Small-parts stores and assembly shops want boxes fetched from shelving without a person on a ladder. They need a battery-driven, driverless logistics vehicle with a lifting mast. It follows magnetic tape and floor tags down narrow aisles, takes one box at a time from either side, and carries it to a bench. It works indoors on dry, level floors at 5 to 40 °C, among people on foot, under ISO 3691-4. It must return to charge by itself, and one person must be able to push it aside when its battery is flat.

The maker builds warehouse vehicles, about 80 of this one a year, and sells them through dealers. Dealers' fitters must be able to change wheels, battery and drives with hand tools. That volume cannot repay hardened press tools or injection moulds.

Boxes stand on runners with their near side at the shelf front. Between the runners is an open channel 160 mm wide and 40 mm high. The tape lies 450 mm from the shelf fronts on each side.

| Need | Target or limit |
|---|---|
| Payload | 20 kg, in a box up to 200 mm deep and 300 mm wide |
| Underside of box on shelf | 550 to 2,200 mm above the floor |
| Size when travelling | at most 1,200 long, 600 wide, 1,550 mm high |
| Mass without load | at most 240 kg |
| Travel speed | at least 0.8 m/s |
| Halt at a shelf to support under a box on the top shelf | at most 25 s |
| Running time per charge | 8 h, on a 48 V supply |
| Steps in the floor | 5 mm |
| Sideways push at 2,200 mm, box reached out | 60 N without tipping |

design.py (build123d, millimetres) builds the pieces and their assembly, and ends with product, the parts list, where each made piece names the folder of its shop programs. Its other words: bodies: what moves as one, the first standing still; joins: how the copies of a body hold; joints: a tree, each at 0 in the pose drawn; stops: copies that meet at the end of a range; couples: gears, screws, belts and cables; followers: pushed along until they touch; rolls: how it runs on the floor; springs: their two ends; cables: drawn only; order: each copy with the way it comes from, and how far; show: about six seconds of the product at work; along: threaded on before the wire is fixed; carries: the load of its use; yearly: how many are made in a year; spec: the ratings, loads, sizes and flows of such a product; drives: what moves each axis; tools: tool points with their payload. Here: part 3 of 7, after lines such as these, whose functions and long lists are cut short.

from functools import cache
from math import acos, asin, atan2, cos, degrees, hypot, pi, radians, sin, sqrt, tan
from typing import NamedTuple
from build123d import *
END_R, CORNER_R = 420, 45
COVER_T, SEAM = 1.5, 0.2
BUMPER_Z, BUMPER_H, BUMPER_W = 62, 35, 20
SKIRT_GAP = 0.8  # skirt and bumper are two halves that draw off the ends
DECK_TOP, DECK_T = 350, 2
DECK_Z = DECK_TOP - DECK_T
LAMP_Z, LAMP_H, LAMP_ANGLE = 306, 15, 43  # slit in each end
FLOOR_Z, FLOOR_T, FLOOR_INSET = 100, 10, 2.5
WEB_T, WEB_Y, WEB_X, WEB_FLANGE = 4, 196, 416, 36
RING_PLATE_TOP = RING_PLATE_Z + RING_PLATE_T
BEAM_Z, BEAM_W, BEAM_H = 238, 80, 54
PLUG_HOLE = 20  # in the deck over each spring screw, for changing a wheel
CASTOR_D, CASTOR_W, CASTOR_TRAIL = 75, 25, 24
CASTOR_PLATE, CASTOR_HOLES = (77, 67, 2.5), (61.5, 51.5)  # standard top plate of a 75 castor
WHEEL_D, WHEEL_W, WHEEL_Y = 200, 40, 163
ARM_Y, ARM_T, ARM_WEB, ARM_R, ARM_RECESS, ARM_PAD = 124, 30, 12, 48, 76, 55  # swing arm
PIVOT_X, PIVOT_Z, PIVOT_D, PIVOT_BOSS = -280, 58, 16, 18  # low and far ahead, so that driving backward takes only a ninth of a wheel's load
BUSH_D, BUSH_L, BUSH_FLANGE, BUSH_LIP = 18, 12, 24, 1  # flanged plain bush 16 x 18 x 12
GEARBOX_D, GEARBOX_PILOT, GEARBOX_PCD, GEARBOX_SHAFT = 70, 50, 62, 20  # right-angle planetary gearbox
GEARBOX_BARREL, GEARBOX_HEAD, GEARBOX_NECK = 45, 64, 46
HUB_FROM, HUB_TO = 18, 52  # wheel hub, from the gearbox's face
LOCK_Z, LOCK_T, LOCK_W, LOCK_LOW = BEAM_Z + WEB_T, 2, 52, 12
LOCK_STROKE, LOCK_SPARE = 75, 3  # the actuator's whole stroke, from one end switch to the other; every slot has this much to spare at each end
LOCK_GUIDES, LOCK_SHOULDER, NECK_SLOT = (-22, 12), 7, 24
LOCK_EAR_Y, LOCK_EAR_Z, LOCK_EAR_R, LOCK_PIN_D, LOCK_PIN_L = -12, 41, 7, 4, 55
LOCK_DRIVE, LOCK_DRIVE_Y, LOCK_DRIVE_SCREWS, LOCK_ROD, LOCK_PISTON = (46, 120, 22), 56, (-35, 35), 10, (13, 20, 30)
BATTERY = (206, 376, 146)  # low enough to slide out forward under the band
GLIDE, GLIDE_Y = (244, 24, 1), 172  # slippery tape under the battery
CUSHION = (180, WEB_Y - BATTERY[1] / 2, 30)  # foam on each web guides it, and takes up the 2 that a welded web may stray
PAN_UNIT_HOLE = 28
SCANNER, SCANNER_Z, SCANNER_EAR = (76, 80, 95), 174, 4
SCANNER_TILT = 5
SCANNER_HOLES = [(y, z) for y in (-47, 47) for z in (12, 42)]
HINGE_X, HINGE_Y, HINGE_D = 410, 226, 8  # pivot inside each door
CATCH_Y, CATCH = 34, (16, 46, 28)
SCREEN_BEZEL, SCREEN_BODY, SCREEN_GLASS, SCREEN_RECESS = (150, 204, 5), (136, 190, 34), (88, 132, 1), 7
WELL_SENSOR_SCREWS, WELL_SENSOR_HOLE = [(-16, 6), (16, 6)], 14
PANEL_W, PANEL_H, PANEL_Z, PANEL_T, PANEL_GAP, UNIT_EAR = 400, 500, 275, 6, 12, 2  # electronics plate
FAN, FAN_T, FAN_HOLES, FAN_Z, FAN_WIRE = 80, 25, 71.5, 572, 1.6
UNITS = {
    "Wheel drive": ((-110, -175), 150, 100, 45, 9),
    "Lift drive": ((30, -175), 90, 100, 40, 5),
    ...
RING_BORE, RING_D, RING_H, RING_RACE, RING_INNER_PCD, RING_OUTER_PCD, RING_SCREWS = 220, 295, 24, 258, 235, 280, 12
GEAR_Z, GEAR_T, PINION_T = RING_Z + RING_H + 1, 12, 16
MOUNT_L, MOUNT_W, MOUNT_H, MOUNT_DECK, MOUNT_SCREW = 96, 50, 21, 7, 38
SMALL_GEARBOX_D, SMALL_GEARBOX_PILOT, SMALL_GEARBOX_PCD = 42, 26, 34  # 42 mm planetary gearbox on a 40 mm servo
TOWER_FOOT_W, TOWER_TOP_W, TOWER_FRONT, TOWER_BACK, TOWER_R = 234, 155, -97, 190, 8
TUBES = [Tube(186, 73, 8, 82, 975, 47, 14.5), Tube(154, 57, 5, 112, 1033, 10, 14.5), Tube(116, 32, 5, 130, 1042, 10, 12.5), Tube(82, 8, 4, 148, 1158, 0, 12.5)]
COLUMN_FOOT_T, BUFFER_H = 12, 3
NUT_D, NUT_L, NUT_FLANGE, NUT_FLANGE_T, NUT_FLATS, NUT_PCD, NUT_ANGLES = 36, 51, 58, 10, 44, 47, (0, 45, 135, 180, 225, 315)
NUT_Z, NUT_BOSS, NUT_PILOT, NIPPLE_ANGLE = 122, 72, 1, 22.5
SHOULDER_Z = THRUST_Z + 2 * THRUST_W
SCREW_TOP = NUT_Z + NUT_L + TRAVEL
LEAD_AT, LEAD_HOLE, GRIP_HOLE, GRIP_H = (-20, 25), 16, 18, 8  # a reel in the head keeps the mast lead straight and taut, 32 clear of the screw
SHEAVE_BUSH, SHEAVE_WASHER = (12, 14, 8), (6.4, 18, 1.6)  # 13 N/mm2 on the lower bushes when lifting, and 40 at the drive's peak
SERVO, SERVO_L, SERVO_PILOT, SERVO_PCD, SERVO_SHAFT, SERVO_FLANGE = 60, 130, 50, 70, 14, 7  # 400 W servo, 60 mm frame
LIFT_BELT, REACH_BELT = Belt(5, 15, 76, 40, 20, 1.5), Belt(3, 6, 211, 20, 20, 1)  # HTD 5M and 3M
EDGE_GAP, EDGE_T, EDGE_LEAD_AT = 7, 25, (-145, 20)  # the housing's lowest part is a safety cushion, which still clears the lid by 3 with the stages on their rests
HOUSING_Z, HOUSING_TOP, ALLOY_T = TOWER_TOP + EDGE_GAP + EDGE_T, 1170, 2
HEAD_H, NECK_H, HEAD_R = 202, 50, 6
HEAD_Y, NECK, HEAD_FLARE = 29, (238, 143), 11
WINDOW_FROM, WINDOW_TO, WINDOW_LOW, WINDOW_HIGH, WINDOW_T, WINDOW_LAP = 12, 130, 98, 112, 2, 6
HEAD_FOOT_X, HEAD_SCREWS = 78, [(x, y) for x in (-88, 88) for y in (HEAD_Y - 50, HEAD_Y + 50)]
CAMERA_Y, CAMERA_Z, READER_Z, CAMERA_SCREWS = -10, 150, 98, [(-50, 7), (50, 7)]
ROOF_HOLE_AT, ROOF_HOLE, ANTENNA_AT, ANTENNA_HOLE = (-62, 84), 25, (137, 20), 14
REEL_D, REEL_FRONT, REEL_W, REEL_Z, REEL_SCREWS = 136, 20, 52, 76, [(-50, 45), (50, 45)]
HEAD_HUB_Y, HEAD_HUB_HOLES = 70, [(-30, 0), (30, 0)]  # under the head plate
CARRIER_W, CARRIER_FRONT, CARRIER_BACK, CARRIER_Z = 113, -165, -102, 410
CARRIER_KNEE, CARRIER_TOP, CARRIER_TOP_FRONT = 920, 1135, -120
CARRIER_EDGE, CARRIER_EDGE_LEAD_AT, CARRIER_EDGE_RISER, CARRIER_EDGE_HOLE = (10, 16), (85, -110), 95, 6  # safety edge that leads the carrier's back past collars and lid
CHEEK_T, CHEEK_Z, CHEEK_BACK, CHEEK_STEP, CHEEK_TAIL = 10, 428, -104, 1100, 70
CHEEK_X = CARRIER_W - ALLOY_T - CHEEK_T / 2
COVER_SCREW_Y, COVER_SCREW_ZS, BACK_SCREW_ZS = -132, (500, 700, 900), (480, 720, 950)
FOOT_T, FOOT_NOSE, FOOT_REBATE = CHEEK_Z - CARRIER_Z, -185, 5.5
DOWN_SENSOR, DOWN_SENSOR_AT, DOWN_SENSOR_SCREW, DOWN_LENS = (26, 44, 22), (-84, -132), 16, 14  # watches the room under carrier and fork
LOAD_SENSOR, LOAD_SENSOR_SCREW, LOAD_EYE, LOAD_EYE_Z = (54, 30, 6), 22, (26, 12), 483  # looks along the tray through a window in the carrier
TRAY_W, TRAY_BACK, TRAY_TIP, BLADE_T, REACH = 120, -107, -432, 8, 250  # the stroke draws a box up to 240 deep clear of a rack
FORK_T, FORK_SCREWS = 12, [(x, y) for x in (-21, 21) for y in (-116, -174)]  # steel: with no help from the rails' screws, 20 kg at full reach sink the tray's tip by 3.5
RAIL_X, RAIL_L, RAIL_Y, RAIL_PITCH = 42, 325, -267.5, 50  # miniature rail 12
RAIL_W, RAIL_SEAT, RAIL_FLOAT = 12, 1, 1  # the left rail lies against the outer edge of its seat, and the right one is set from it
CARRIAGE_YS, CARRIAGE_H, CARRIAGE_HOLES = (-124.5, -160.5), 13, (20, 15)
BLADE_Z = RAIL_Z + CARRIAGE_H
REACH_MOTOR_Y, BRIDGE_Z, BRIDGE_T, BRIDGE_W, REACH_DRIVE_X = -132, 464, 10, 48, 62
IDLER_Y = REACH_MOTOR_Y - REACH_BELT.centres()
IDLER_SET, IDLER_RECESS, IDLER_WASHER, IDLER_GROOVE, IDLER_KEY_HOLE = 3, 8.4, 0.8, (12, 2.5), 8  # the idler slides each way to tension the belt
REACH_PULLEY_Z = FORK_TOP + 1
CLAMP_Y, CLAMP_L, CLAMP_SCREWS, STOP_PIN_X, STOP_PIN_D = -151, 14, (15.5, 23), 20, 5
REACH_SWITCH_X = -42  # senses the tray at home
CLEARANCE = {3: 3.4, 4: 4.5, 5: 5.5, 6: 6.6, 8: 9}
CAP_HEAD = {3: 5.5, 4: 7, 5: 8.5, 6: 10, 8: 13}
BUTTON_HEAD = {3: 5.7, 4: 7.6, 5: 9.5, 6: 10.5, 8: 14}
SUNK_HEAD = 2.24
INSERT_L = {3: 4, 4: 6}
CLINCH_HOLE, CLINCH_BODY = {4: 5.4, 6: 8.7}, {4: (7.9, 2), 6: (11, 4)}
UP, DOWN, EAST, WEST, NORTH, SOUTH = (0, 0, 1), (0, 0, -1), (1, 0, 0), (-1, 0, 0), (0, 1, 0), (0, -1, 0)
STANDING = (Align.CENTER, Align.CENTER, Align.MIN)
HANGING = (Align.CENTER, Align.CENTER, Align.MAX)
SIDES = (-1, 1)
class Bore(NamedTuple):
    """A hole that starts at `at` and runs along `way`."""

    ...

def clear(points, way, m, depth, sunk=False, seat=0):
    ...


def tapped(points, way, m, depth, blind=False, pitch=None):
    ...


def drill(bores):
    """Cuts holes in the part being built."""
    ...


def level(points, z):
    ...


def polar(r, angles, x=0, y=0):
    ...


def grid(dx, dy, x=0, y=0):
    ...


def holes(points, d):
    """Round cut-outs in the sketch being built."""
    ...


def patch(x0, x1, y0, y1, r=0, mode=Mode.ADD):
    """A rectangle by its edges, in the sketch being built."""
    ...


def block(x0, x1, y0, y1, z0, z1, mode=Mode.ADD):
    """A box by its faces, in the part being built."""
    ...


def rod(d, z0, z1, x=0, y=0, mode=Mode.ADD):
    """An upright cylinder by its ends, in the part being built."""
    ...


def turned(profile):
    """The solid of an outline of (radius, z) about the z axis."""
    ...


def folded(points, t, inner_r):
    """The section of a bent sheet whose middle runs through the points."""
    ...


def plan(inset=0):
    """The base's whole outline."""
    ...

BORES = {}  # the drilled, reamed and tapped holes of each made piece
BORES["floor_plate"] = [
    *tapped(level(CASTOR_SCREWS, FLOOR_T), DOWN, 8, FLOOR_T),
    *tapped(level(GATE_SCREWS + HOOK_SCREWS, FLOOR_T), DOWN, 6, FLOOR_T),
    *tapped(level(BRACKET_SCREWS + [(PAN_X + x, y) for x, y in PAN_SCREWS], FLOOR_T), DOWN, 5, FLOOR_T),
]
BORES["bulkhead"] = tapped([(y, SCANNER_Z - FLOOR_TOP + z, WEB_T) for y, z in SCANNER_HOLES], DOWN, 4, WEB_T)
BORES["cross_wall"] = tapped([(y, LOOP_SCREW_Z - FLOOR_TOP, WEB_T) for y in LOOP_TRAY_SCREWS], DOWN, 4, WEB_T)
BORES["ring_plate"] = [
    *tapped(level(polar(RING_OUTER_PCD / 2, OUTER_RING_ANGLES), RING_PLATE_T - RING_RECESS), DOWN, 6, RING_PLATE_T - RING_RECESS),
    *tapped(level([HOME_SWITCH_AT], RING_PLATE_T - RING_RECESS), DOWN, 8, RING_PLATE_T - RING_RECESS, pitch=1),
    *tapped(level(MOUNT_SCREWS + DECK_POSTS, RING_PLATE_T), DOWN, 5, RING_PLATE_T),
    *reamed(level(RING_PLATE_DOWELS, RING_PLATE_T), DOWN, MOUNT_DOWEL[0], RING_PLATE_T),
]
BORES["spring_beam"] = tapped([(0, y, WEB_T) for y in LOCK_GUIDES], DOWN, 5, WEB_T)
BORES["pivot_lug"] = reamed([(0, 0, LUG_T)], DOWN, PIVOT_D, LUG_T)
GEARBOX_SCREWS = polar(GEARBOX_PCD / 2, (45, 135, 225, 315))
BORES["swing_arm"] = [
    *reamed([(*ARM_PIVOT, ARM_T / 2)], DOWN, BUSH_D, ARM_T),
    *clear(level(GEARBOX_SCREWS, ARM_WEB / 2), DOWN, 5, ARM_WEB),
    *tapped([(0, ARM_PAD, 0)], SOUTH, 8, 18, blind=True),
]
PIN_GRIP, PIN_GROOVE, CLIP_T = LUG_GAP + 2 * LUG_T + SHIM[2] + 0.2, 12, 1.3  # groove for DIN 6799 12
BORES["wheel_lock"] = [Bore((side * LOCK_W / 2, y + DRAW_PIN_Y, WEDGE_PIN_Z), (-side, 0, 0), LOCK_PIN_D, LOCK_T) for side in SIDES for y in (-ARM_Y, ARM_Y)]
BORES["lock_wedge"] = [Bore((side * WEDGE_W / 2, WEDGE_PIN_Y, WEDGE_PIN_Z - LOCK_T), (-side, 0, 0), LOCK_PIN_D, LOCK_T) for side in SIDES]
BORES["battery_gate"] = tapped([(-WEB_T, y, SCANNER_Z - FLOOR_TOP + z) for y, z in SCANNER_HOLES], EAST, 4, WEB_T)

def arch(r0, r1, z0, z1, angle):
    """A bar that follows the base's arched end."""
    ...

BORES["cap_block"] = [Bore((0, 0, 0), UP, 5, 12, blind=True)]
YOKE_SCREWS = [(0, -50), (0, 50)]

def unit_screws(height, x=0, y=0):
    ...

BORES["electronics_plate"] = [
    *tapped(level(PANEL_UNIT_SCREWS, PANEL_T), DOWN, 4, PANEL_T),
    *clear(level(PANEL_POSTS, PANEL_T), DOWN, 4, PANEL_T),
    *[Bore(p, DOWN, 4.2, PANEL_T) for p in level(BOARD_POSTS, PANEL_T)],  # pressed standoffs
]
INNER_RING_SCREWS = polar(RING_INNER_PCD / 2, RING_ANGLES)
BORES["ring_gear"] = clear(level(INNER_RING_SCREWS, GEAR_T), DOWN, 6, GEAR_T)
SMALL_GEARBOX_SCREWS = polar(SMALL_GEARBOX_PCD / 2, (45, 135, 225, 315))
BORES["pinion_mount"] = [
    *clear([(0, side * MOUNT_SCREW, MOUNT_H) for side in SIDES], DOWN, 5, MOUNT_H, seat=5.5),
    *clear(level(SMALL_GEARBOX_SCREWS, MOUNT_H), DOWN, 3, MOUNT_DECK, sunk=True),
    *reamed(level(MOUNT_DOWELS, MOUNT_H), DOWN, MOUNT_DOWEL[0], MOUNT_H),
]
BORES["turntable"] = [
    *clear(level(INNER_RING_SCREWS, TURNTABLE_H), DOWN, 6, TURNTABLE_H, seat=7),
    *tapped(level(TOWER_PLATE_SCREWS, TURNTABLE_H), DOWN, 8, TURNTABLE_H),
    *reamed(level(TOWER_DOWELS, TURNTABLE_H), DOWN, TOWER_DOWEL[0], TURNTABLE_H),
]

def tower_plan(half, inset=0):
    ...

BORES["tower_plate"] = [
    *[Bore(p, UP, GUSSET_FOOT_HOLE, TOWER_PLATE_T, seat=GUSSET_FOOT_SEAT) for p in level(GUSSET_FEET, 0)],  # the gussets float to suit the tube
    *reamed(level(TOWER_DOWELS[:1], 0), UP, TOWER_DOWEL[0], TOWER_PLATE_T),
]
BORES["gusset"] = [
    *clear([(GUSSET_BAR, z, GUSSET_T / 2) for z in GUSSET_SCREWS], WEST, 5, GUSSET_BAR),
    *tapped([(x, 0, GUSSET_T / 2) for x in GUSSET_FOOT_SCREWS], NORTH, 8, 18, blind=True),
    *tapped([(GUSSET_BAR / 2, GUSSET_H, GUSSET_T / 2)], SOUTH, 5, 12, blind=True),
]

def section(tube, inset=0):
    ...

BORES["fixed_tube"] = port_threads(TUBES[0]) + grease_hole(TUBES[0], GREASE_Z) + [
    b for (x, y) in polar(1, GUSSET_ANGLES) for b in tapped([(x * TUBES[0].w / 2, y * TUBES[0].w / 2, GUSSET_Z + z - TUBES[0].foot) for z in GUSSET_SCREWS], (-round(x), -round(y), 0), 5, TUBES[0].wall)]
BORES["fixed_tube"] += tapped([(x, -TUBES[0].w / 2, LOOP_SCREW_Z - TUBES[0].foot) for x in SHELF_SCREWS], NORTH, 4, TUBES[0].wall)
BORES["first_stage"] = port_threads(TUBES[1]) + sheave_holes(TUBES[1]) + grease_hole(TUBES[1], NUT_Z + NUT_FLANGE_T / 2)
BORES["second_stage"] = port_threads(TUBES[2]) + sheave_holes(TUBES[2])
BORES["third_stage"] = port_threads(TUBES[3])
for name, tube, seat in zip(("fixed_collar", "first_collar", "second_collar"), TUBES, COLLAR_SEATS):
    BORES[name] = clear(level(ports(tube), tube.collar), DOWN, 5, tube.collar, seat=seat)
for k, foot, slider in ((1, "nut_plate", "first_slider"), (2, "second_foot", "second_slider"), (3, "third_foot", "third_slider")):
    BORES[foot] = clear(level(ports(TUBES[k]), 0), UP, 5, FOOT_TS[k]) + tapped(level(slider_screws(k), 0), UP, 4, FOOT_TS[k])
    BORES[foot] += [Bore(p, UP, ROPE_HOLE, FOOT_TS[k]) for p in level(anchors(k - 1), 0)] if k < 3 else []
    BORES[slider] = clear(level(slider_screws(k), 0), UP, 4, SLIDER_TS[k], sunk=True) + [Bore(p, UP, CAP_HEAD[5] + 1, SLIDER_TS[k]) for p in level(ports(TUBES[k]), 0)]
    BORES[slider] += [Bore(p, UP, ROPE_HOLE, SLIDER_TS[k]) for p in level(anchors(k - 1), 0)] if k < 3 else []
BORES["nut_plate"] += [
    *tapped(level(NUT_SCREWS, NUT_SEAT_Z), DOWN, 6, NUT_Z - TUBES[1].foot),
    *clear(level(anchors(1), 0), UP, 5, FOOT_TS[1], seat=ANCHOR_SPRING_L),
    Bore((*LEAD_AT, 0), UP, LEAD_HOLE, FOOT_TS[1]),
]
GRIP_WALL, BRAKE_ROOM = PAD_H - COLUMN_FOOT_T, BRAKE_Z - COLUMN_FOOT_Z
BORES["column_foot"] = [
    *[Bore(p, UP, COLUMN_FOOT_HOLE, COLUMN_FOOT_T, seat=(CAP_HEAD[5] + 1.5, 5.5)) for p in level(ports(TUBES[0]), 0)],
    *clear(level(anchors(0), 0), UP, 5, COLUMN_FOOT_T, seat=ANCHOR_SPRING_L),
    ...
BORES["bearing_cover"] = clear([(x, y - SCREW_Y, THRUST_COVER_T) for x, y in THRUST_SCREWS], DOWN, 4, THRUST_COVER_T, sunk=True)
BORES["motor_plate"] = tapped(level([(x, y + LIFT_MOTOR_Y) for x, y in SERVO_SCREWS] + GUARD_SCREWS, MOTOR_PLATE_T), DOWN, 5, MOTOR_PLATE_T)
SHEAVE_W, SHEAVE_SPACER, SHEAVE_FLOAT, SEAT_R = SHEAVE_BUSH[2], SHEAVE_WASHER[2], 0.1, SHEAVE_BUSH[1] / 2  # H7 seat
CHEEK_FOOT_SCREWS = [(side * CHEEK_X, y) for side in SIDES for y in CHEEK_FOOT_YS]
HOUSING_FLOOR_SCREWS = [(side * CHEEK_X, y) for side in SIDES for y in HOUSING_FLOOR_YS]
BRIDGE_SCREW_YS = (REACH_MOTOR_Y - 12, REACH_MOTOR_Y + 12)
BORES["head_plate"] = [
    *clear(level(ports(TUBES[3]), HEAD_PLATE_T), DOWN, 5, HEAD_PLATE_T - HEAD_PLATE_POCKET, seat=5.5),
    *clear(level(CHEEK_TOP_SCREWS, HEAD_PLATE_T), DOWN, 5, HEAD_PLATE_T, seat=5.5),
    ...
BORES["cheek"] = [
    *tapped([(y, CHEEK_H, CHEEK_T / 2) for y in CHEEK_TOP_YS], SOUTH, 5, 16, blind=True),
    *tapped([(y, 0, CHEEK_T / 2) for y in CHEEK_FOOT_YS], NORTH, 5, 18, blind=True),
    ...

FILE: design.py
def make_housing_roof():
    with BuildPart() as roof:
        with BuildSketch():
            add(tower_plan(TOWER_TOP_W))
            holes(HEAD_SCREWS + CAMERA_SCREWS + REEL_SCREWS, CLEARANCE[4])
            holes([LEAD_AT], LEAD_HOLE)
            holes([ROOF_HOLE_AT], ROOF_HOLE)
            holes([ANTENNA_AT], ANTENNA_HOLE)
        extrude(amount=ALLOY_T)
    return roof.part


def housing_underside(inset):
    tube = TUBES[0]
    with BuildSketch() as outline:
        add(tower_plan(TOWER_TOP_W, inset))
        add(section(tube, -3), mode=Mode.SUBTRACT)  # passes over the fixed collar
        patch(-tube.w / 2 - 3, tube.w / 2 + 3, TOWER_FRONT, 0, mode=Mode.SUBTRACT)
    return outline.sketch


def make_housing_floor():
    with BuildPart() as floor:
        with BuildSketch():
            add(housing_underside(ALLOY_T + 0.5))
            holes(HOUSING_FLOOR_SCREWS, CLEARANCE[4])
            holes([EDGE_LEAD_AT], 8)
        extrude(amount=ALLOY_T)
    return floor.part


FLARE = atan2(HEAD_FLARE, HEAD_H - NECK_H)
WINDOW_PLANE = Plane((0, HEAD_Y - NECK[1] / 2, NECK_H), EAST, (0, -cos(FLARE), -sin(FLARE)))


def window_outline(inset=0):
    with BuildSketch() as outline:
        low, high = WINDOW_FROM + inset, WINDOW_TO - inset
        Polygon((inset - WINDOW_LOW, low), (WINDOW_LOW - inset, low), (WINDOW_HIGH - inset, high), (inset - WINDOW_HIGH, high), align=None)
        fillet(outline.vertices(), 2)
    return outline.sketch


def head_wall(middle, half, side, top=HEAD_H):
    """The middle line of a wall of the sensor head: upright in the neck, then flaring out."""
    x = half - ALLOY_T / 2
    return [(middle + side * x, 0), (middle + side * x, NECK_H), (middle + side * (x + (top - NECK_H) * tan(FLARE)), top)]


def head_panel(line):
    """A sheet along this line, trimmed to the sensor head's width."""
    right = [(NECK[0] / 2, -1), (NECK[0] / 2, NECK_H), (NECK[0] / 2 + HEAD_FLARE, HEAD_H), (NECK[0] / 2 + HEAD_FLARE, HEAD_H + 1)]
    with BuildPart() as panel:
        with BuildSketch(Plane.YZ):
            add(folded(line, ALLOY_T, HEAD_R - ALLOY_T))
        extrude(amount=NECK[0], both=True)
        with BuildSketch(Plane.XZ):
            Polygon(*right, *[(-x, z) for x, z in right[::-1]], align=None)
        extrude(amount=NECK[0], both=True, mode=Mode.INTERSECT)
    return panel.part


def make_head_hood():
    """Front and roof of the sensor head."""
    top = HEAD_H - ALLOY_T / 2
    with BuildPart() as hood:
        add(head_panel([*head_wall(HEAD_Y, NECK[1] / 2, -1, top), (HEAD_Y + NECK[1] / 2 + HEAD_FLARE, top)]))
        with BuildSketch(WINDOW_PLANE):
            add(window_outline(WINDOW_LAP))
        extrude(amount=2 * ALLOY_T, both=True, mode=Mode.SUBTRACT)
    return hood.part


def make_head_back():
    return head_panel(head_wall(HEAD_Y, NECK[1] / 2, 1, HEAD_H - ALLOY_T - SEAM))


def make_head_side():
    """Welded in between hood and back; its foot takes two pressed nuts."""
    _, knee, top = head_wall(0, NECK[0] / 2, 1, HEAD_H - ALLOY_T - SEAM)
    back, front = (head_wall(HEAD_Y, NECK[1] / 2 - ALLOY_T / 2 - SEAM, side) for side in (1, -1))
    with BuildPart() as wall:
        with BuildSketch(Plane.XZ):
            add(folded([(HEAD_FOOT_X, ALLOY_T / 2), (knee[0], ALLOY_T / 2), knee, top], ALLOY_T, ALLOY_T))
        extrude(amount=NECK[0], both=True)
        with BuildSketch(Plane.YZ):
            corners = [[(y - side * HEAD_R * tan(FLARE), z - HEAD_R), (y - side * HEAD_R, z)] for side, (y, z) in ((1, back[2]), (-1, front[2]))]
            Polygon(*back[:2], *corners[0], *corners[1][::-1], front[1], front[0], align=None)
        extrude(amount=NECK[0], mode=Mode.INTERSECT)
        for x, y in HEAD_SCREWS[2:]:
            rod(CLINCH_HOLE[4], 0, ALLOY_T, x, y, Mode.SUBTRACT)
    return wall.part


def make_window():
    with BuildPart() as pane:
        extrude(window_outline(), WINDOW_T, UP)
    return pane.part


CAMERA_HOLES, READER_HOLES = [(side * 45, CAMERA_Z) for side in SIDES], [(side * 14, READER_Z) for side in SIDES]


def make_camera_bracket():
    y = CAMERA_Y + ALLOY_T / 2
    with BuildPart() as bracket:
        with BuildSketch(Plane.YZ):
            add(folded([(y + 26, ALLOY_T / 2), (y, ALLOY_T / 2), (y, CAMERA_Z + 15)], ALLOY_T, ALLOY_T))
        extrude(amount=62, both=True)
        for x, y in CAMERA_SCREWS:
            rod(CLEARANCE[4], 0, ALLOY_T, x, y, Mode.SUBTRACT)
        with BuildSketch(Plane.XZ.offset(-CAMERA_Y)):
            with Locations(*CAMERA_HOLES, *READER_HOLES):
                Circle(CLEARANCE[4] / 2)
            with Locations((0, CAMERA_Z), (0, READER_Z)):
                Circle(7)  # plugs
        extrude(amount=-ALLOY_T, mode=Mode.SUBTRACT)
    return bracket.part

# ======== Carrier and tray


def make_carrier_cover():
    """One blank: the front with its sloping shoulder and lip, and two sides whose upper seams are welded."""
    t, knee, top = ALLOY_T, CARRIER_KNEE - CARRIER_Z, CARRIER_TOP - CARRIER_Z
    x, y, flat = CARRIER_W - t / 2, CARRIER_FRONT + t / 2, CARRIER_W - 2 * t
    slope = (CARRIER_TOP_FRONT - CARRIER_FRONT) / (top - t / 2 - knee)
    with BuildPart() as cover:
        with BuildSketch(Plane.YZ):
            add(folded([(y, 0), (y, knee), (CARRIER_TOP_FRONT + t / 2, top - t / 2), (CARRIER_BACK, top - t / 2)], t, t))
        extrude(amount=CARRIER_W - t - 0.2, both=True)
        for side in SIDES:  # corner reliefs
            with BuildSketch(Plane.YZ.offset(side * flat)):
                Polygon((y - t, -1), (y + 5 * t, -1), (y + 5 * t, knee + 14 - 6 * t * slope), (y - t, knee + 14), align=None)
            extrude(amount=side * 2 * t, mode=Mode.SUBTRACT)
        with BuildSketch():
            add(folded([(-x, CARRIER_BACK), (-x, y), (x, y), (x, CARRIER_BACK)], t, t))
        extrude(amount=knee - 6)
        for start in (-CARRIER_W, CARRIER_W - t):
            with BuildSketch(Plane.YZ.offset(start)):
                edge = CARRIER_FRONT + 2 * t
                Polygon((edge, knee - 6), (CARRIER_BACK, knee - 6), (CARRIER_BACK, top - t), (CARRIER_TOP_FRONT + t, top - t), (edge, knee + t / slope), align=None)
            extrude(amount=t)
        block(-TRAY_W / 2 - 2, TRAY_W / 2 + 2, CARRIER_FRONT - 1, CARRIER_BACK, -1, BLADE_Z + BLADE_T + 3 - CARRIER_Z, Mode.SUBTRACT)  # the tray's mouth
        with BuildSketch(Plane.XZ.offset(-CARRIER_FRONT)):
            with Locations((0, LOAD_EYE_Z - CARRIER_Z)):
                RectangleRounded(*LOAD_EYE, 3)
        extrude(amount=-t, mode=Mode.SUBTRACT)
        with BuildSketch(Plane.YZ):
            with Locations(*[(COVER_SCREW_Y, z - CARRIER_Z) for z in COVER_SCREW_ZS]):
                Circle(CLEARANCE[4] / 2)
        extrude(amount=CARRIER_W, both=True, mode=Mode.SUBTRACT)
    return cover.part


def make_carrier_back():
    with BuildPart() as back:
        with BuildSketch():
            half = CARRIER_W - ALLOY_T - 0.3
            patch(-half, half, 0, HOUSING_Z - 5 - CARRIER_Z, 2)
            holes([(side * CHEEK_X, z - CARRIER_Z) for side in SIDES for z in BACK_SCREW_ZS], CLEARANCE[3])
        extrude(amount=ALLOY_T)
    return back.part


DOWN_SENSOR_SCREWS = [(DOWN_SENSOR_AT[0], DOWN_SENSOR_AT[1] + side * DOWN_SENSOR_SCREW) for side in SIDES]
BORES["carrier_foot"] = [
    *clear(level(CHEEK_FOOT_SCREWS, FOOT_REBATE - FOOT_T), UP, 5, FOOT_T - FOOT_REBATE),
    *clear(level(DOWN_SENSOR_SCREWS, -FOOT_T), UP, 3, FOOT_T),
    Bore((*DOWN_SENSOR_AT, -FOOT_T), UP, DOWN_LENS + 1, FOOT_T),
    Bore((*CARRIER_EDGE_LEAD_AT, -FOOT_T), UP, CARRIER_EDGE_HOLE, FOOT_T),
    *tapped(level(FORK_SCREWS, -FOOT_T), UP, 6, FOOT_T),
]


def make_carrier_foot():
    with BuildPart() as foot:
        with BuildSketch() as outline:
            patch(-CARRIER_W + ALLOY_T + 0.3, CARRIER_W - ALLOY_T - 0.3, CARRIER_FRONT + ALLOY_T + 0.5, CHEEK_BACK - 0.3, 3)
            patch(-TRAY_W / 2 + 8, TRAY_W / 2 - 8, FOOT_NOSE, CHEEK_BACK - 10, 8)
            fillet([v for v in outline.vertices() if abs(abs(v.X) - TRAY_W / 2 + 8) < 0.01 and abs(v.Y - CARRIER_FRONT - ALLOY_T - 0.5) < 0.01], 6)
        extrude(amount=-FOOT_T)
        for side in SIDES:  # the screws' heads lie in a rebate
            block(side * (CHEEK_X - FOOT_REBATE), side * CARRIER_W, FOOT_NOSE, 0, -FOOT_T, FOOT_REBATE - FOOT_T, Mode.SUBTRACT)
        drill(BORES["carrier_foot"])
    return foot.part


RAIL_HOLES = [k * RAIL_PITCH for k in range(-3, 4)]
RAIL_SCREW_SEAT = 4.5
RAIL_SCREWS = [(side * RAIL_X, RAIL_Y + y) for side in SIDES for y in RAIL_HOLES]
STOP_PINS = [(STOP_PIN_X, CLAMP_Y + (CLAMP_L + STOP_PIN_D) / 2), (STOP_PIN_X, CLAMP_Y - REACH - (CLAMP_L + STOP_PIN_D) / 2)]
BORES["fork"] = [
    *clear(level(FORK_SCREWS, FORK_T), DOWN, 6, FORK_T, sunk=True),
    *[Bore(p, UP, CLEARANCE[4], FORK_T, seat=(BUTTON_HEAD[4] + 1.4, RAIL_SCREW_SEAT)) for p in level(RAIL_SCREWS, 0)],
    *[Bore(p, DOWN, STOP_PIN_D, FORK_T) for p in level(STOP_PINS, FORK_T)],
]


def make_fork():
    with BuildPart() as fork:
        with BuildSketch():
            patch(-TRAY_W / 2, TRAY_W / 2, TRAY_TIP, CHEEK_BACK - 0.5, 6)
            patch(-24, 24, FOOT_NOSE - 10, TRAY_TIP + 44, 10, Mode.SUBTRACT)
        extrude(amount=FORK_T)
        for side in SIDES:  # seats of the rails
            block(side * (RAIL_X - RAIL_W / 2 - RAIL_FLOAT), side * (RAIL_X + RAIL_W / 2 + RAIL_FLOAT * (side > 0)), TRAY_TIP, 0, FORK_T - RAIL_SEAT, FORK_T, Mode.SUBTRACT)
        for width, spare, depth in ((4.2, 0, FORK_T), (7.2, 2.8, IDLER_RECESS)):  # slots for the idler's screw and its nut
            with BuildSketch():
                with Locations((0, IDLER_Y)):
                    SlotCenterToCenter(2 * IDLER_SET + spare, width, rotation=90)
            extrude(amount=depth, mode=Mode.SUBTRACT)
        drill(BORES["fork"])
    return fork.part


TRAY_SEAT = 3.2
CARRIAGE_SCREWS = [p for side in SIDES for y in CARRIAGE_YS for p in grid(*CARRIAGE_HOLES, side * RAIL_X, y)]
BORES["tray"] = clear(level(CARRIAGE_SCREWS + [(x, CLAMP_Y) for x in CLAMP_SCREWS], BLADE_T), DOWN, 3, BLADE_T, seat=TRAY_SEAT)


def make_tray():
    with BuildPart() as tray:
        with BuildSketch():
            patch(-TRAY_W / 2, TRAY_W / 2, TRAY_TIP, TRAY_BACK, 6)
            with Locations((0, REACH_MOTOR_Y + 20)):
                SlotCenterToCenter(40, 26, rotation=90, mode=Mode.SUBTRACT)  # the motor's pulley drops through here into the belt
            with Locations((0, IDLER_Y)):
                SlotCenterToCenter(2 * IDLER_SET, IDLER_KEY_HOLE, rotation=90, mode=Mode.SUBTRACT)  # a key reaches the idler's screw with the tray at home
        extrude(amount=BLADE_T)
        with BuildSketch():
            with Locations((0, IDLER_Y + REACH / 2)):
                SlotCenterToCenter(REACH + 2 * IDLER_SET, IDLER_GROOVE[0], rotation=90)  # clears the idler's screw when 20 kg sag the tip by 3.5
        extrude(amount=IDLER_GROOVE[1], mode=Mode.SUBTRACT)
        drill(BORES["tray"])
    return tray.part


BRIDGE_L = CHEEK_X - CHEEK_T / 2
REACH_DRIVE_SCREWS = [(REACH_DRIVE_X + side * 18, 0) for side in SIDES]
BORES["motor_bridge"] = [
    *clear(level(SMALL_GEARBOX_SCREWS, 0), UP, 3, BRIDGE_T, sunk=True),
    *clear(level(REACH_DRIVE_SCREWS, 0), UP, 4, BRIDGE_T, sunk=True),
    *tapped([(REACH_SWITCH_X, 0, 0)], UP, 8, BRIDGE_T, pitch=1),
    Bore((DOWN_SENSOR_AT[0] + 2, 0, 0), UP, LEAD_HOLE, BRIDGE_T),
    Bore((CARRIER_EDGE_RISER, 0, 0), UP, CARRIER_EDGE_HOLE, BRIDGE_T),
    *tapped([(side * LOAD_SENSOR_SCREW, -BRIDGE_W / 2, BRIDGE_T / 2) for side in SIDES], NORTH, 3, 8, blind=True),
    *[b for side in SIDES for b in tapped([(side * BRIDGE_L, y - REACH_MOTOR_Y, BRIDGE_T / 2) for y in BRIDGE_SCREW_YS], (-side, 0, 0), 5, 14, blind=True)],
]


def make_motor_bridge():
    with BuildPart() as bridge:
        Box(2 * BRIDGE_L, BRIDGE_W, BRIDGE_T, align=STANDING)
        rod(SMALL_GEARBOX_PILOT, 0, BRIDGE_T, mode=Mode.SUBTRACT)
        drill(BORES["motor_bridge"])
    return bridge.part


def make_belt_clamp():
    """Hangs under the tray; the belt is pushed into its toothed slot."""
    belt, r = REACH_BELT, REACH_BELT.radii()[0]
    deep, high = BLADE_Z - REACH_PULLEY_Z - 0.5, REACH_PULLEY_Z + belt.flange + belt.width + 1 - BLADE_Z
    half_tooth, spaces = 0.16 * belt.pitch, [REACH_MOTOR_Y - k * belt.pitch - CLAMP_Y for k in range(12)]
    teeth = [y for y in spaces if abs(y) + half_tooth < CLAMP_L / 2]
    with BuildPart() as clamp:
        block(r - 4.5, CLAMP_SCREWS[1] + 4.5, -CLAMP_L / 2, CLAMP_L / 2, -deep, 0)
        with BuildSketch(Plane.XY.offset(high)):
            patch(r - 0.52 * belt.pitch, r + 0.26 * belt.pitch, -CLAMP_L, CLAMP_L)
            for y in teeth:
                patch(0, r - 0.127 * belt.pitch, y - half_tooth, y + half_tooth, mode=Mode.SUBTRACT)
        extrude(amount=-deep, mode=Mode.SUBTRACT)
        block(0, r, -CLAMP_L, min(teeth) - half_tooth, -deep, 0, Mode.SUBTRACT)  # the inner jaw ends at its last tooth, clear of the idler's flanges
        for x in CLAMP_SCREWS:  # heat-set inserts
            rod(4, -8, 0, x, 0, Mode.SUBTRACT)
    return clamp.part


# ======== Standard parts


def make_ring(bore, d, length):
    with BuildPart() as ring:
        rod(d, 0, length)
        rod(bore, 0, length, mode=Mode.SUBTRACT)
    return ring.part


@cache
def make_screw(standard, m, length):
    """ISO 4762 cap, ISO 7380 button, ISO 10642 countersunk or ISO 4026 set screw; the shank points down."""
    r, tip, dome = m / 2, min(0.12 * m, 0.6), BUTTON_HEAD[m] / 2
    head = {
        "ISO4762": [(r, 0), (CAP_HEAD[m] / 2, 0), (CAP_HEAD[m] / 2, 0.9 * m), (0.45 * CAP_HEAD[m], m), (0, m)],
        "ISO7380": [(r, 0), (dome, 0), (dome, 0.08 * m), (0.9 * dome, 0.22 * m), (0.7 * dome, 0.42 * m), (0.39 * m, 0.55 * m), (0, 0.55 * m)],
        "ISO10642": [(r, r - SUNK_HEAD * r), (SUNK_HEAD * r, 0), (0, 0)],
        "ISO4026": [(r, 0), (0, 0)],
    }[standard]
    key, deep = {"ISO4762": (0.8, 0.55), "ISO7380": (0.62, 0.33), "ISO10642": (0.62, 0.44), "ISO4026": (0.5, 0.49)}[standard]
    with BuildPart() as screw:
        add(turned([(0, -length), (r - tip, -length), (r, tip - length), *head]))
        with BuildSketch(Plane.XY.offset(head[-1][1])):
            RegularPolygon(key * m / 2, 6, major_radius=False)
        extrude(amount=-deep * m, mode=Mode.SUBTRACT)
    return screw.part


def make_nut(m, flats, height):
    with BuildPart() as nut:
        with BuildSketch():
            RegularPolygon(flats / 2, 6, major_radius=False)
            holes([(0, 0)], m)
        extrude(amount=height)
    return nut.part


def make_anchor_nut():
    """DIN 6926 M5."""
    with BuildPart() as nut:
        add(make_nut(5, 8, 5))
        add(turned([(2.5, 0), (5.9, 0), (5.9, 1), (3.8, 1.8), (3.8, 7.1), (2.5, 7.1)]))
    return nut.part


def make_dowel(d, length):
    lead = d / 10
    return turned([(0, 0), (d / 2 - lead, 0), (d / 2, lead), (d / 2, length - lead), (d / 2 - lead, length), (0, length)])


def make_insert(m):
    return turned([(m / 2, 0), (m / 2 + 0.5, 0), (m / 2 + 0.5, -INSERT_L[m]), (m / 2, -INSERT_L[m])])


def make_clinch_nut(m):
    shank, (d, height) = CLINCH_HOLE[m] / 2, CLINCH_BODY[m]
    return turned([(m / 2, -0.9), (shank, -0.9), (shank, 0), (d / 2, 0), (d / 2, height), (m / 2, height)])


def make_e_clip():
    with BuildPart() as clip:
        with BuildSketch():
            Circle(11.5)
            holes([(0, 0)], PIN_GROOVE)
            patch(0, 12, -5.2, 5.2, mode=Mode.SUBTRACT)
        extrude(amount=CLIP_T)
    return clip.part


def make_pivot_bush():
    bore, length = PIVOT_D / 2 + 0.02, BUSH_L - BUSH_LIP
    return turned([(bore, -BUSH_LIP), (BUSH_FLANGE / 2, -BUSH_LIP), (BUSH_FLANGE / 2, 0), (BUSH_D / 2, 0), (BUSH_D / 2, length - 0.4), (BUSH_D / 2 - 0.3, length), (bore, length)])


DECK_POST_L = DECK_Z - RING_PLATE_TOP


def make_deck_post():
    with BuildPart() as post:
        with BuildSketch():
            RegularPolygon(4, 6, major_radius=False)
        extrude(amount=DECK_POST_L)
        rod(5, -8, 0)
        rod(5, DECK_POST_L - 10, DECK_POST_L, mode=Mode.SUBTRACT)
    return post.part


def make_buffer():
    return turned([(0, 0), (5, 0), (4.2, -BUFFER_H), (0, -BUFFER_H)])


def make_sheave_bush():
    bore, r = SHEAVE_BUSH[0] / 2 + 0.01, SHEAVE_BUSH[1] / 2 + 0.015
    return turned([(bore, 0), (r - 0.3, 0), (r, 0.5), (r, SHEAVE_W - 0.5), (r - 0.3, SHEAVE_W), (bore, SHEAVE_W)])


def make_lock_screw():
    """DIN 923 M5: the wheel lock slides under its head."""
    r, shoulder = LOCK_SHOULDER / 2, LOCK_T + 0.5
    with BuildPart() as screw:
        add(turned([(0, -7), (2, -7), (2.5, -6.5), (2.5, 0), (r, 0), (r, shoulder), (5.5, shoulder), (5.5, shoulder + 2.7), (0, shoulder + 2.7)]))
        block(-6, 6, -0.6, 0.6, shoulder + 1.4, shoulder + 3, Mode.SUBTRACT)
    return screw.part


def make_grease_nipple():
    """DIN 71412 A, M6."""
    with BuildPart() as nipple:
        add(turned([(0, -5.5), (3, -5.5), (3, 3), (2.2, 4.5), (2.2, 6), (3.25, 7.5), (3.25, 8.5), (1.8, 10.5), (0, 10.5)]))
        with BuildSketch():
            RegularPolygon(3.5, 6, major_radius=False)
        extrude(amount=3)
    return nipple.part


def make_deck_plug():
    """Its slit skirt snaps in under the deck."""
    r, barb = PLUG_HOLE / 2 - 0.05, -DECK_T - 0.1
    with BuildPart() as plug:
        add(turned([(0, 0), (r - 1.2, 0), (r - 1.2, -8), (r - 0.5, -8), (r + 0.45, barb), (r, barb), (r, 0), (r + 2, 0), (r + 2, 0.8), (r, 1.2), (0, 1.2)]))
        with PolarLocations(r, 6):
            Box(4, 2, 8, align=HANGING, mode=Mode.SUBTRACT)
    return plug.part


def make_inner_ring(bore, d, width):
    return make_ring(bore, bore + 0.317 * (d - bore), width)


def make_outer_ring(bore, d, width):
    r = (bore + 0.317 * (d - bore)) / 2 + 0.05
    return turned([(r, 0), (d / 2 - 0.3, 0), (d / 2, 0.3), (d / 2, width - 0.3), (d / 2 - 0.3, width), (r, width)])


# ======== Bought units: running gear


def make_castor_plate():
    with BuildPart() as plate:
        with BuildSketch():
            RectangleRounded(*CASTOR_PLATE[:2], 6)
            holes(grid(*CASTOR_HOLES), 8.2)
        extrude(amount=-CASTOR_PLATE[2])
        add(turned([(0, -2), (18, -2), (23, -6.55), (5, -6.55), (5, -14.2), (7.4, -14.2), (4.8, -16.6), (0, -16.6)]))  # upper race and king pin
    return plate.part


CASTOR_AXLE = (CASTOR_TRAIL, 0, CASTOR_D / 2 - FLOOR_Z)


def make_castor_fork():
    crown = -11.5
    with BuildPart() as fork:
        with BuildSketch(Plane.YZ):
            add(folded([(-17.25, -FLOOR_Z), (-17.25, crown - 1.25), (17.25, crown - 1.25), (17.25, -FLOOR_Z)], 2.5, 3.75))
        extrude(amount=CASTOR_D, both=True)
        with BuildSketch(Plane.XZ):
            with Locations(CASTOR_AXLE[::2]):
                Circle(10.4)
            Polygon((-25, crown), (-25, crown - 9), (CASTOR_TRAIL - 7, CASTOR_AXLE[2] - 7), (CASTOR_TRAIL + 10, CASTOR_AXLE[2] + 1), (25, crown), align=None)
        extrude(amount=CASTOR_D, both=True, mode=Mode.INTERSECT)
        add(turned([(0, crown), (25, crown), (23, -6.6), (0, -6.6)]))  # lower race
        rod(10.2, -20, 0, mode=Mode.SUBTRACT)
        with Locations(Location(CASTOR_AXLE, (90, 0, 0))):
            Cylinder(4, 40)
        for side in SIDES:  # the axle bolt's head and nut
            with BuildSketch(Plane((CASTOR_TRAIL, side * 18.5, CASTOR_AXLE[2]), EAST, (0, side, 0))):
                RegularPolygon(6.5, 6, major_radius=False)
            extrude(amount=5.2)
    return fork.part


def make_castor_wheel():
    r, w = CASTOR_D / 2, CASTOR_W / 2
    half = [(4.1, 15.8), (9, 15.8), (9, 5), (25, 5), (25, w - 1.5), (28.5, w - 1.5), (28.5, w), (r, w)]
    with BuildPart() as wheel:
        add(turned(half + [(x, -z) for x, z in half[::-1]]))
        fillet([e for e in wheel.edges().filter_by(GeomType.CIRCLE) if e.radius > r - 0.1], 4)
    return wheel.part


def make_lock_actuator():
    """Lies against the spring beam's flange, with its motor beside the rod."""
    (width, length, height), (piston, start, end) = LOCK_DRIVE, LOCK_PISTON
    with BuildPart() as case:
        with BuildSketch(Plane.XZ):
            patch(WEB_T - BEAM_W / 2, WEB_T - BEAM_W / 2 + width, -height / 2, height / 2, 2)
        extrude(amount=length / 2, both=True)
        with Locations(Plane.XZ.offset(-end)):
            Cylinder(LOCK_ROD / 2 + 0.05, length, align=STANDING, mode=Mode.SUBTRACT)
            Cylinder(piston / 2 + 0.05, end - start + LOCK_STROKE, align=STANDING, mode=Mode.SUBTRACT)
        drill(UNIT_BORES["Lock actuator"])
    return case.part


def make_lock_rod():
    piston, start, end = LOCK_PISTON
    length = LOCK_DRIVE_Y + end - LOCK_EAR_Y
    with BuildPart() as ram:
        with Locations(Plane.XZ.offset(-length)):
            Cylinder(LOCK_ROD / 2, length + LOCK_EAR_R, align=STANDING)
            Cylinder(piston / 2, end - start, align=STANDING)  # its nut, which trips the end switches
        with Locations(Plane.YZ):
            Cylinder(LOCK_PIN_D / 2, LOCK_W, mode=Mode.SUBTRACT)
    return ram.part


def servo_body(size, length, flange, relief, plug=True):
    """A servo with its brake and encoder, below its mounting face; the plug is on its rear end."""
    with BuildPart() as motor:
        with BuildSketch():
            RectangleRounded(size, size, size / 6 if size < SERVO else 4)
        extrude(amount=-flange)
        with BuildSketch(Plane.XY.offset(-flange)):
            RectangleRounded(size, size, size / 6)
            with PolarLocations(size * 0.6, 4, 45):  # room for the flange screws
                Circle(relief, mode=Mode.SUBTRACT)
        extrude(amount=flange - length)
        if plug:
            block(-size / 4, size / 4, -size / 5, size / 5, -length - 12, -length)
    return motor.part


def make_wheel_motor():
    return servo_body(SERVO, SERVO_L, SERVO_FLANGE, 7)


def make_wheel_gearbox():
    middle = -GEARBOX_BARREL - GEARBOX_HEAD / 2
    with BuildPart() as case:
        with Locations((0, 0, middle)):
            Box(GEARBOX_HEAD, GEARBOX_HEAD, GEARBOX_HEAD)
        chamfer(case.edges().filter_by(Axis.Z), 3)
        block(0, GEARBOX_NECK, -SERVO / 2, SERVO / 2, middle - SERVO / 2, middle + SERVO / 2)
        rod(GEARBOX_D, -GEARBOX_BARREL, 0)
        rod(GEARBOX_PILOT - 0.03, 0, 5)
        rod(25.1, -25, 5, mode=Mode.SUBTRACT)
        drill(UNIT_BORES["Wheel gearbox"])
    return case.part


def keyed_shaft(d, z0, z1, key, key_from):
    with BuildPart() as shaft:
        rod(d - 0.02, z0, z1)
        chamfer(shaft.edges().sort_by(Axis.Z)[-1], 0.5)
        block(0, d / 2 + 0.4 * key, -key / 2 + 0.01, key / 2 - 0.01, key_from, z1 - 2)
    return shaft.part


def make_wheel_shaft():
    with BuildPart() as shaft:
        add(keyed_shaft(GEARBOX_SHAFT, HUB_FROM, HUB_TO - 1, 6, HUB_FROM + 3))
        rod(25, -25, HUB_FROM)
        drill(UNIT_BORES["Wheel shaft"])
    return shaft.part


TREAD_FROM = WHEEL_Y - WHEEL_W / 2 - ARM_Y + ARM_WEB / 2
RIM_R = WHEEL_D / 2 - 12


def make_wheel_hub():
    r, end = GEARBOX_SHAFT / 2, TREAD_FROM + WHEEL_W
    with BuildPart() as hub:
        add(turned([(r + 0.5, HUB_FROM), (20, HUB_FROM), (22, 40), (RIM_R - 6, 42), (RIM_R - 5, TREAD_FROM), (RIM_R, TREAD_FROM), (RIM_R, end), (RIM_R - 5, end),
                    (RIM_R - 6, 48), (24, 49), (22, HUB_TO), (r, HUB_TO), (r, HUB_FROM + 0.5)]))
        block(0, r + 2.8, -3, 3, 0, end, Mode.SUBTRACT)  # keyway, DIN 6885 6 x 6
        for x, y in polar(52, range(30, 390, 60)):
            rod(30, 0, end, x, y, Mode.SUBTRACT)
    return hub.part


def make_wheel_tyre():
    with BuildPart() as tyre:
        with BuildSketch(Plane.XZ) as tread:
            patch(RIM_R, WHEEL_D / 2, TREAD_FROM, TREAD_FROM + WHEEL_W)
            fillet(tread.vertices().group_by(Axis.X)[-1], 5)
        revolve(axis=Axis.Z)
    return tyre.part


# ======== Bought units: supply, sensors and controls

PAN_UNIT_SIZES = {"Guide sensor": (32, 160, 22), "Tag reader": (80, 80, 24), "Charge collector": (74, 110, 28)}
CHARGE_PAD = (60, 30, 10)  # 14 lower than all else under the vehicle; a floor plate 28 high presses it in by 6
CAMERA, CODE_READER, HEAD_HUB, REACH_DRIVE = (124, 29, 26), (44, 44, 26), (76, 30, 48), (56, 34, 90)
UNIT_BORES = {
    "Wheel gearbox": tapped(level(GEARBOX_SCREWS, 0), DOWN, 5, 11),
    "Wheel shaft": tapped([(0, 0, HUB_TO - 1)], DOWN, 6, 16),
    "Lock actuator": tapped([(WEB_T - BEAM_W / 2, y, 0) for y in LOCK_DRIVE_SCREWS], EAST, 4, 8),
    **{name: tapped([(0, side * PAN_UNIT_HOLE, 0) for side in SIDES], DOWN, 4, 8) for name in PAN_UNIT_SIZES},
    "Fan": tapped(level(grid(FAN_HOLES, FAN_HOLES), 0), UP, 4, FAN_T),
    "Hinge collar": tapped([(-HINGE_D, 0, HINGE_D / 2)], EAST, 4, HINGE_D / 2 + 0.6),
    "Door catch": tapped([(0, y, 0) for y in (-15, 15)], DOWN, 4, 9),
    "Screen": tapped(level(YOKE_SCREWS, -SCREEN_BODY[2]), UP, 4, 8),
    "Slewing ring inner": tapped(level(INNER_RING_SCREWS, RING_H + 1), DOWN, 6, 16),
    "Swivel gearbox": tapped(level(SMALL_GEARBOX_SCREWS, 0), DOWN, 3, 8),
    "Reach gearbox": tapped(level(SMALL_GEARBOX_SCREWS, 0), DOWN, 3, 8),
    "Swivel shaft": tapped([(0, 0, MOUNT_DECK + 1.5 + PINION_T)], DOWN, 4, 11),
    "Ball screw": tapped([(0, 0, SCREW_TOP - SHOULDER_Z)], DOWN, 8, 18),
    "Depth camera": tapped([(x, 0, 0) for x, _ in CAMERA_HOLES], UP, 4, 8),
    "Code reader": tapped([(x, 0, 0) for x, _ in READER_HOLES], UP, 4, 8),
    "Head hub": tapped(level(HEAD_HUB_HOLES, 0), UP, 4, 8),
    "Cable reel": tapped(level(REEL_SCREWS, 0), UP, 4, 8),
    "Down sensor": tapped([(0, side * DOWN_SENSOR_SCREW, 0) for side in SIDES], UP, 3, 8),
    "Well sensor": tapped(level(WELL_SENSOR_SCREWS, 0), UP, 4, 8),
    "Ball nut": tapped(level(polar(NUT_FLANGE / 2, [NIPPLE_ANGLE]), NUT_FLANGE_T / 2), (*polar(-1, [NIPPLE_ANGLE])[0], 0), 6, 7),
    "Reach drive": tapped([(x - REACH_DRIVE_X, y, 0) for x, y in REACH_DRIVE_SCREWS], UP, 4, 8),
    "Tray rail": tapped([(0, y, 0) for y in RAIL_HOLES], UP, 4, 6),
    "Tray carriage": tapped(level(grid(*CARRIAGE_HOLES), CARRIAGE_H), DOWN, 3, 4),
}
BATTERY_POLES = [(-45, -70), (-45, 70)]


def make_battery():
    with BuildPart() as battery:
        with BuildSketch():
            RectangleRounded(*BATTERY[:2], 8)
        extrude(amount=BATTERY[2])
        chamfer(battery.edges().group_by(Axis.Z)[0] + battery.edges().group_by(Axis.Z)[-1], 2)
        for x, y in BATTERY_POLES:
            rod(20, BATTERY[2], BATTERY[2] + 10, x, y)
        block(-55, -35, -10, 10, BATTERY[2], BATTERY[2] + 8)  # plug of its management board
        block(-BATTERY[0] / 2, 36 - BATTERY[0] / 2, -60, 60, 50, 115, Mode.SUBTRACT)  # recessed handle
        with Locations(Location((7 - BATTERY[0] / 2, 0, 85), (90, 0, 0))):
            Cylinder(6, 120)
    return battery.part


def make_glide_tape():
    with BuildPart() as tape:
        Box(*GLIDE, align=STANDING)
    return tape.part

def make_battery_cushion():
    with BuildPart() as cushion:  # as the battery squeezes it
        Box(*CUSHION, align=STANDING)
    return cushion.part


def make_pan_unit(name):
    length, width, height = PAN_UNIT_SIZES[name]
    with BuildPart() as unit:
        with BuildSketch():
            RectangleRounded(length, width, 4)
        extrude(amount=-height)
        rod(14, 0, 6)  # M12 plug
        drill(UNIT_BORES[name])
    return unit.part


def make_charge_pad():
    with BuildPart() as pad:
        Box(*CHARGE_PAD, align=HANGING)
        chamfer(pad.edges().group_by(Axis.Z)[0], 8)
    return pad.part


def make_scanner():
    depth, width, height = SCANNER
    with BuildPart() as case:
        with BuildSketch() as base:
            patch(0, depth, -width / 2, width / 2)
            fillet(base.vertices().group_by(Axis.X)[-1], 22)
        extrude(amount=52)
        with Locations((depth / 2, 0, 52)):
            add(turned([(0, 0), (29, 0), (35, 36), (36, 36), (36, height - 52), (0, height - 52)]))  # optics; the beam leaves 20 up
        rod(14, -8, 0, 24)
    with BuildPart() as scanner:
        block(0, SCANNER_EAR, -width / 2 - 13, width / 2 + 13, 4, 50)  # plate of its tilting mount
        add(case.part, rotation=(0, SCANNER_TILT, 0))
        drill(clear([(0, y, z) for y, z in SCANNER_HOLES], EAST, 4, SCANNER_EAR))
    return scanner.part


def make_bumper():
    """A self-adhesive rubber safety edge."""
    with BuildPart() as bumper:  # hollow, with a contact strip inside
        with BuildSketch():
            add(plan(-BUMPER_W))
        extrude(amount=BUMPER_H)
        fillet(bumper.edges().group_by(Axis.Z)[0] + bumper.edges().group_by(Axis.Z)[-1], 8)
        extrude(plan(-0.05), BUMPER_H, UP, mode=Mode.SUBTRACT)
        split(bisect_by=Plane.YZ.offset(SKIRT_GAP / 2))
    return bumper.part


def make_lamp():
    with BuildPart() as lamp:
        add(arch(END_R - 11, END_R - COVER_T - 0.05, -4, LAMP_H + 4, LAMP_ANGLE + 2))
        add(arch(END_R - 3, END_R - 1, 3, LAMP_H - 3, LAMP_ANGLE - 2))  # lens
    return lamp.part


def make_unit(name):
    """A cased electrical unit with a row of plug-in terminals on its front."""
    _, width, height, depth, fins = UNITS[name]
    with BuildPart() as unit:
        with BuildSketch():
            RectangleRounded(width, height, 3)
        extrude(amount=depth)
        block(-width / 2 + 4, width / 2 - 4, -height / 2 + 4, -height / 2 + 22, depth, depth + 10)
        if fins:
            with Locations((0, 14, depth)):
                with GridLocations((width - 10) / fins, 1, fins, 1):
                    Box((width - 10) / fins - 3, height - 28, 8, align=HANGING, mode=Mode.SUBTRACT)
        else:
            block(-width / 4, width / 4, -2, height / 2 - 10, depth, depth + 6)
        block(-8, 8, -height / 2 - 11, height / 2 + 11, 0, UNIT_EAR)
        drill(clear(level(unit_screws(height), 0), UP, 4, UNIT_EAR))
    return unit.part


def make_fan():
    with BuildPart() as fan:
        with BuildSketch():
            RectangleRounded(FAN, FAN, 4)
            holes([(0, 0)], FAN - 4)
            Circle(16)
            with PolarLocations(FAN / 4 + 7, 7):
                Rectangle(FAN / 2 - 15, 2, rotation=12)
        extrude(amount=FAN_T)
        drill(UNIT_BORES["Fan"])
    return fan.part


def make_fan_guard():
    eyes = grid(FAN_HOLES, FAN_HOLES)
    with BuildPart() as guard:
        with BuildSketch():
            for r in range(FAN // 2 - 2, 0, -7):
                Circle(r)
                Circle(r - FAN_WIRE, mode=Mode.SUBTRACT)
            for turn in (45, 135):
                Rectangle(FAN_HOLES * sqrt(2), FAN_WIRE, rotation=turn)
            with Locations(*eyes):
                Circle(CLEARANCE[4] / 2 + FAN_WIRE)
            holes(eyes, CLEARANCE[4])
        extrude(amount=FAN_WIRE)
    return guard.part


def make_grommet(hole, length):
    """A rubber sleeve with a collar, pushed into a cable hole."""
    r = hole / 2
    return turned([(r - 1, 1.5), (r + 1.5, 1.5), (r + 1.5, 0), (r, 0), (r, -length), (r - 1, -length)])


def make_cord_grip():
    """Hinged open to lay the cable in, and drawn shut; its slit skirt snaps in behind the wall."""
    r, wall = GRIP_HOLE / 2 - 0.1, GRIP_WALL
    with BuildPart() as grip:
        add(turned([(r - 1, 0), (r - 1, -wall - 3), (r - 0.4, -wall - 3), (r + 0.6, -wall - 0.1), (r, -wall - 0.1), (r, 0), (r + 1.5, 0), (r + 1.5, 3), (r - 1, 3), (r - 1.5, GRIP_H), (3.1, GRIP_H), (3.1, 1)]))
        with PolarLocations(r, 4):
            Box(4, 2, wall + 3, align=HANGING, mode=Mode.SUBTRACT)
        block(0, GRIP_HOLE, -0.15, 0.15, 0, GRIP_H, Mode.SUBTRACT)
    return grip.part


def make_door_catch():
    with BuildPart() as catch:
        Box(*CATCH, align=HANGING)
        drill(UNIT_BORES["Door catch"])
    return catch.part


def make_hinge_collar():
    with BuildPart() as collar:
        add(make_ring(HINGE_D + 0.02, 2 * HINGE_D, HINGE_D))
        drill(UNIT_BORES["Hinge collar"])
    return collar.part


def make_screen():
    with BuildPart() as screen:
        with BuildSketch():
            RectangleRounded(*SCREEN_BEZEL[:2], 6)
        extrude(amount=SCREEN_BEZEL[2])
        chamfer(screen.edges().group_by(Axis.Z)[-1], 2)
        with BuildSketch():
            RectangleRounded(*SCREEN_BODY[:2], 4)
        extrude(amount=-SCREEN_BODY[2])
        with BuildSketch(Plane.XY.offset(SCREEN_BEZEL[2] - SCREEN_RECESS)) as pane:
            Rectangle(*SCREEN_GLASS[:2])
        extrude(amount=SCREEN_RECESS, taper=-45, mode=Mode.SUBTRACT)  # the glass lies in a bevelled well
        extrude(pane.sketch, -SCREEN_GLASS[2], mode=Mode.SUBTRACT)
        drill(UNIT_BORES["Screen"])
    return screen.part


def make_screen_glass():
    with BuildPart() as glass:
        Box(*SCREEN_GLASS, align=HANGING)
    return glass.part


STOP_TRAVEL = 5


def make_stop_body():
    return turned([(0, -14), (11, -14), (11, 0), (25, 0), (25, 2), (15, 3), (14, 12), (8.1, 12), (8.1, 11 - STOP_TRAVEL - 3), (0, 11 - STOP_TRAVEL - 3)])


def make_stop_head():
    with BuildPart() as head:
        add(turned([(0, 8), (8, 8), (8, 24), (15, 30), (15, 39), (0, 39)]))
        fillet(head.edges().group_by(Axis.Z)[-1], 3)
    return head.part


def make_stop_contacts():
    with BuildPart() as contacts:
        block(-19, 19, -15, 15, -47, -14)
    return contacts.part


def make_reset_button():
    return turned([(0, -32), (10, -32), (10, -14), (11, -14), (11, 0), (14, 0), (13, 3), (10, 3), (10, 4), (0, 4)])


def make_key_switch():
    with BuildPart() as switch:
        add(turned([(0, -34), (10, -34), (10, -14), (11, -14), (11, 0), (14, 0), (13, 3), (10, 3), (9, 12), (0, 12)]))
        block(-1, 1, -4, 4, 2, 12, Mode.SUBTRACT)
    return switch.part


def make_buzzer():
    with BuildPart() as buzzer:
        add(turned([(0, -34), (10, -34), (10, -14), (11, -14), (11, 0), (14, 0), (13, 8), (0, 8)]))
        for x, y in polar(6, range(0, 360, 60)):
            rod(2.5, 5, 8, x, y, Mode.SUBTRACT)
    return buzzer.part


def make_proximity_switch():
    return turned([(0, 0), (4, 0), (4, -30), (3, -30), (3, -36), (0, -36)])


def make_optic(name, size, lenses):
    with BuildPart() as optic:
        with BuildSketch():
            RectangleRounded(*size[:2], 6)
        extrude(amount=size[2])
        for x in lenses:
            rod(14, size[2] - 2, size[2], x, 0, Mode.SUBTRACT)
        drill(UNIT_BORES[name])
    return optic.part
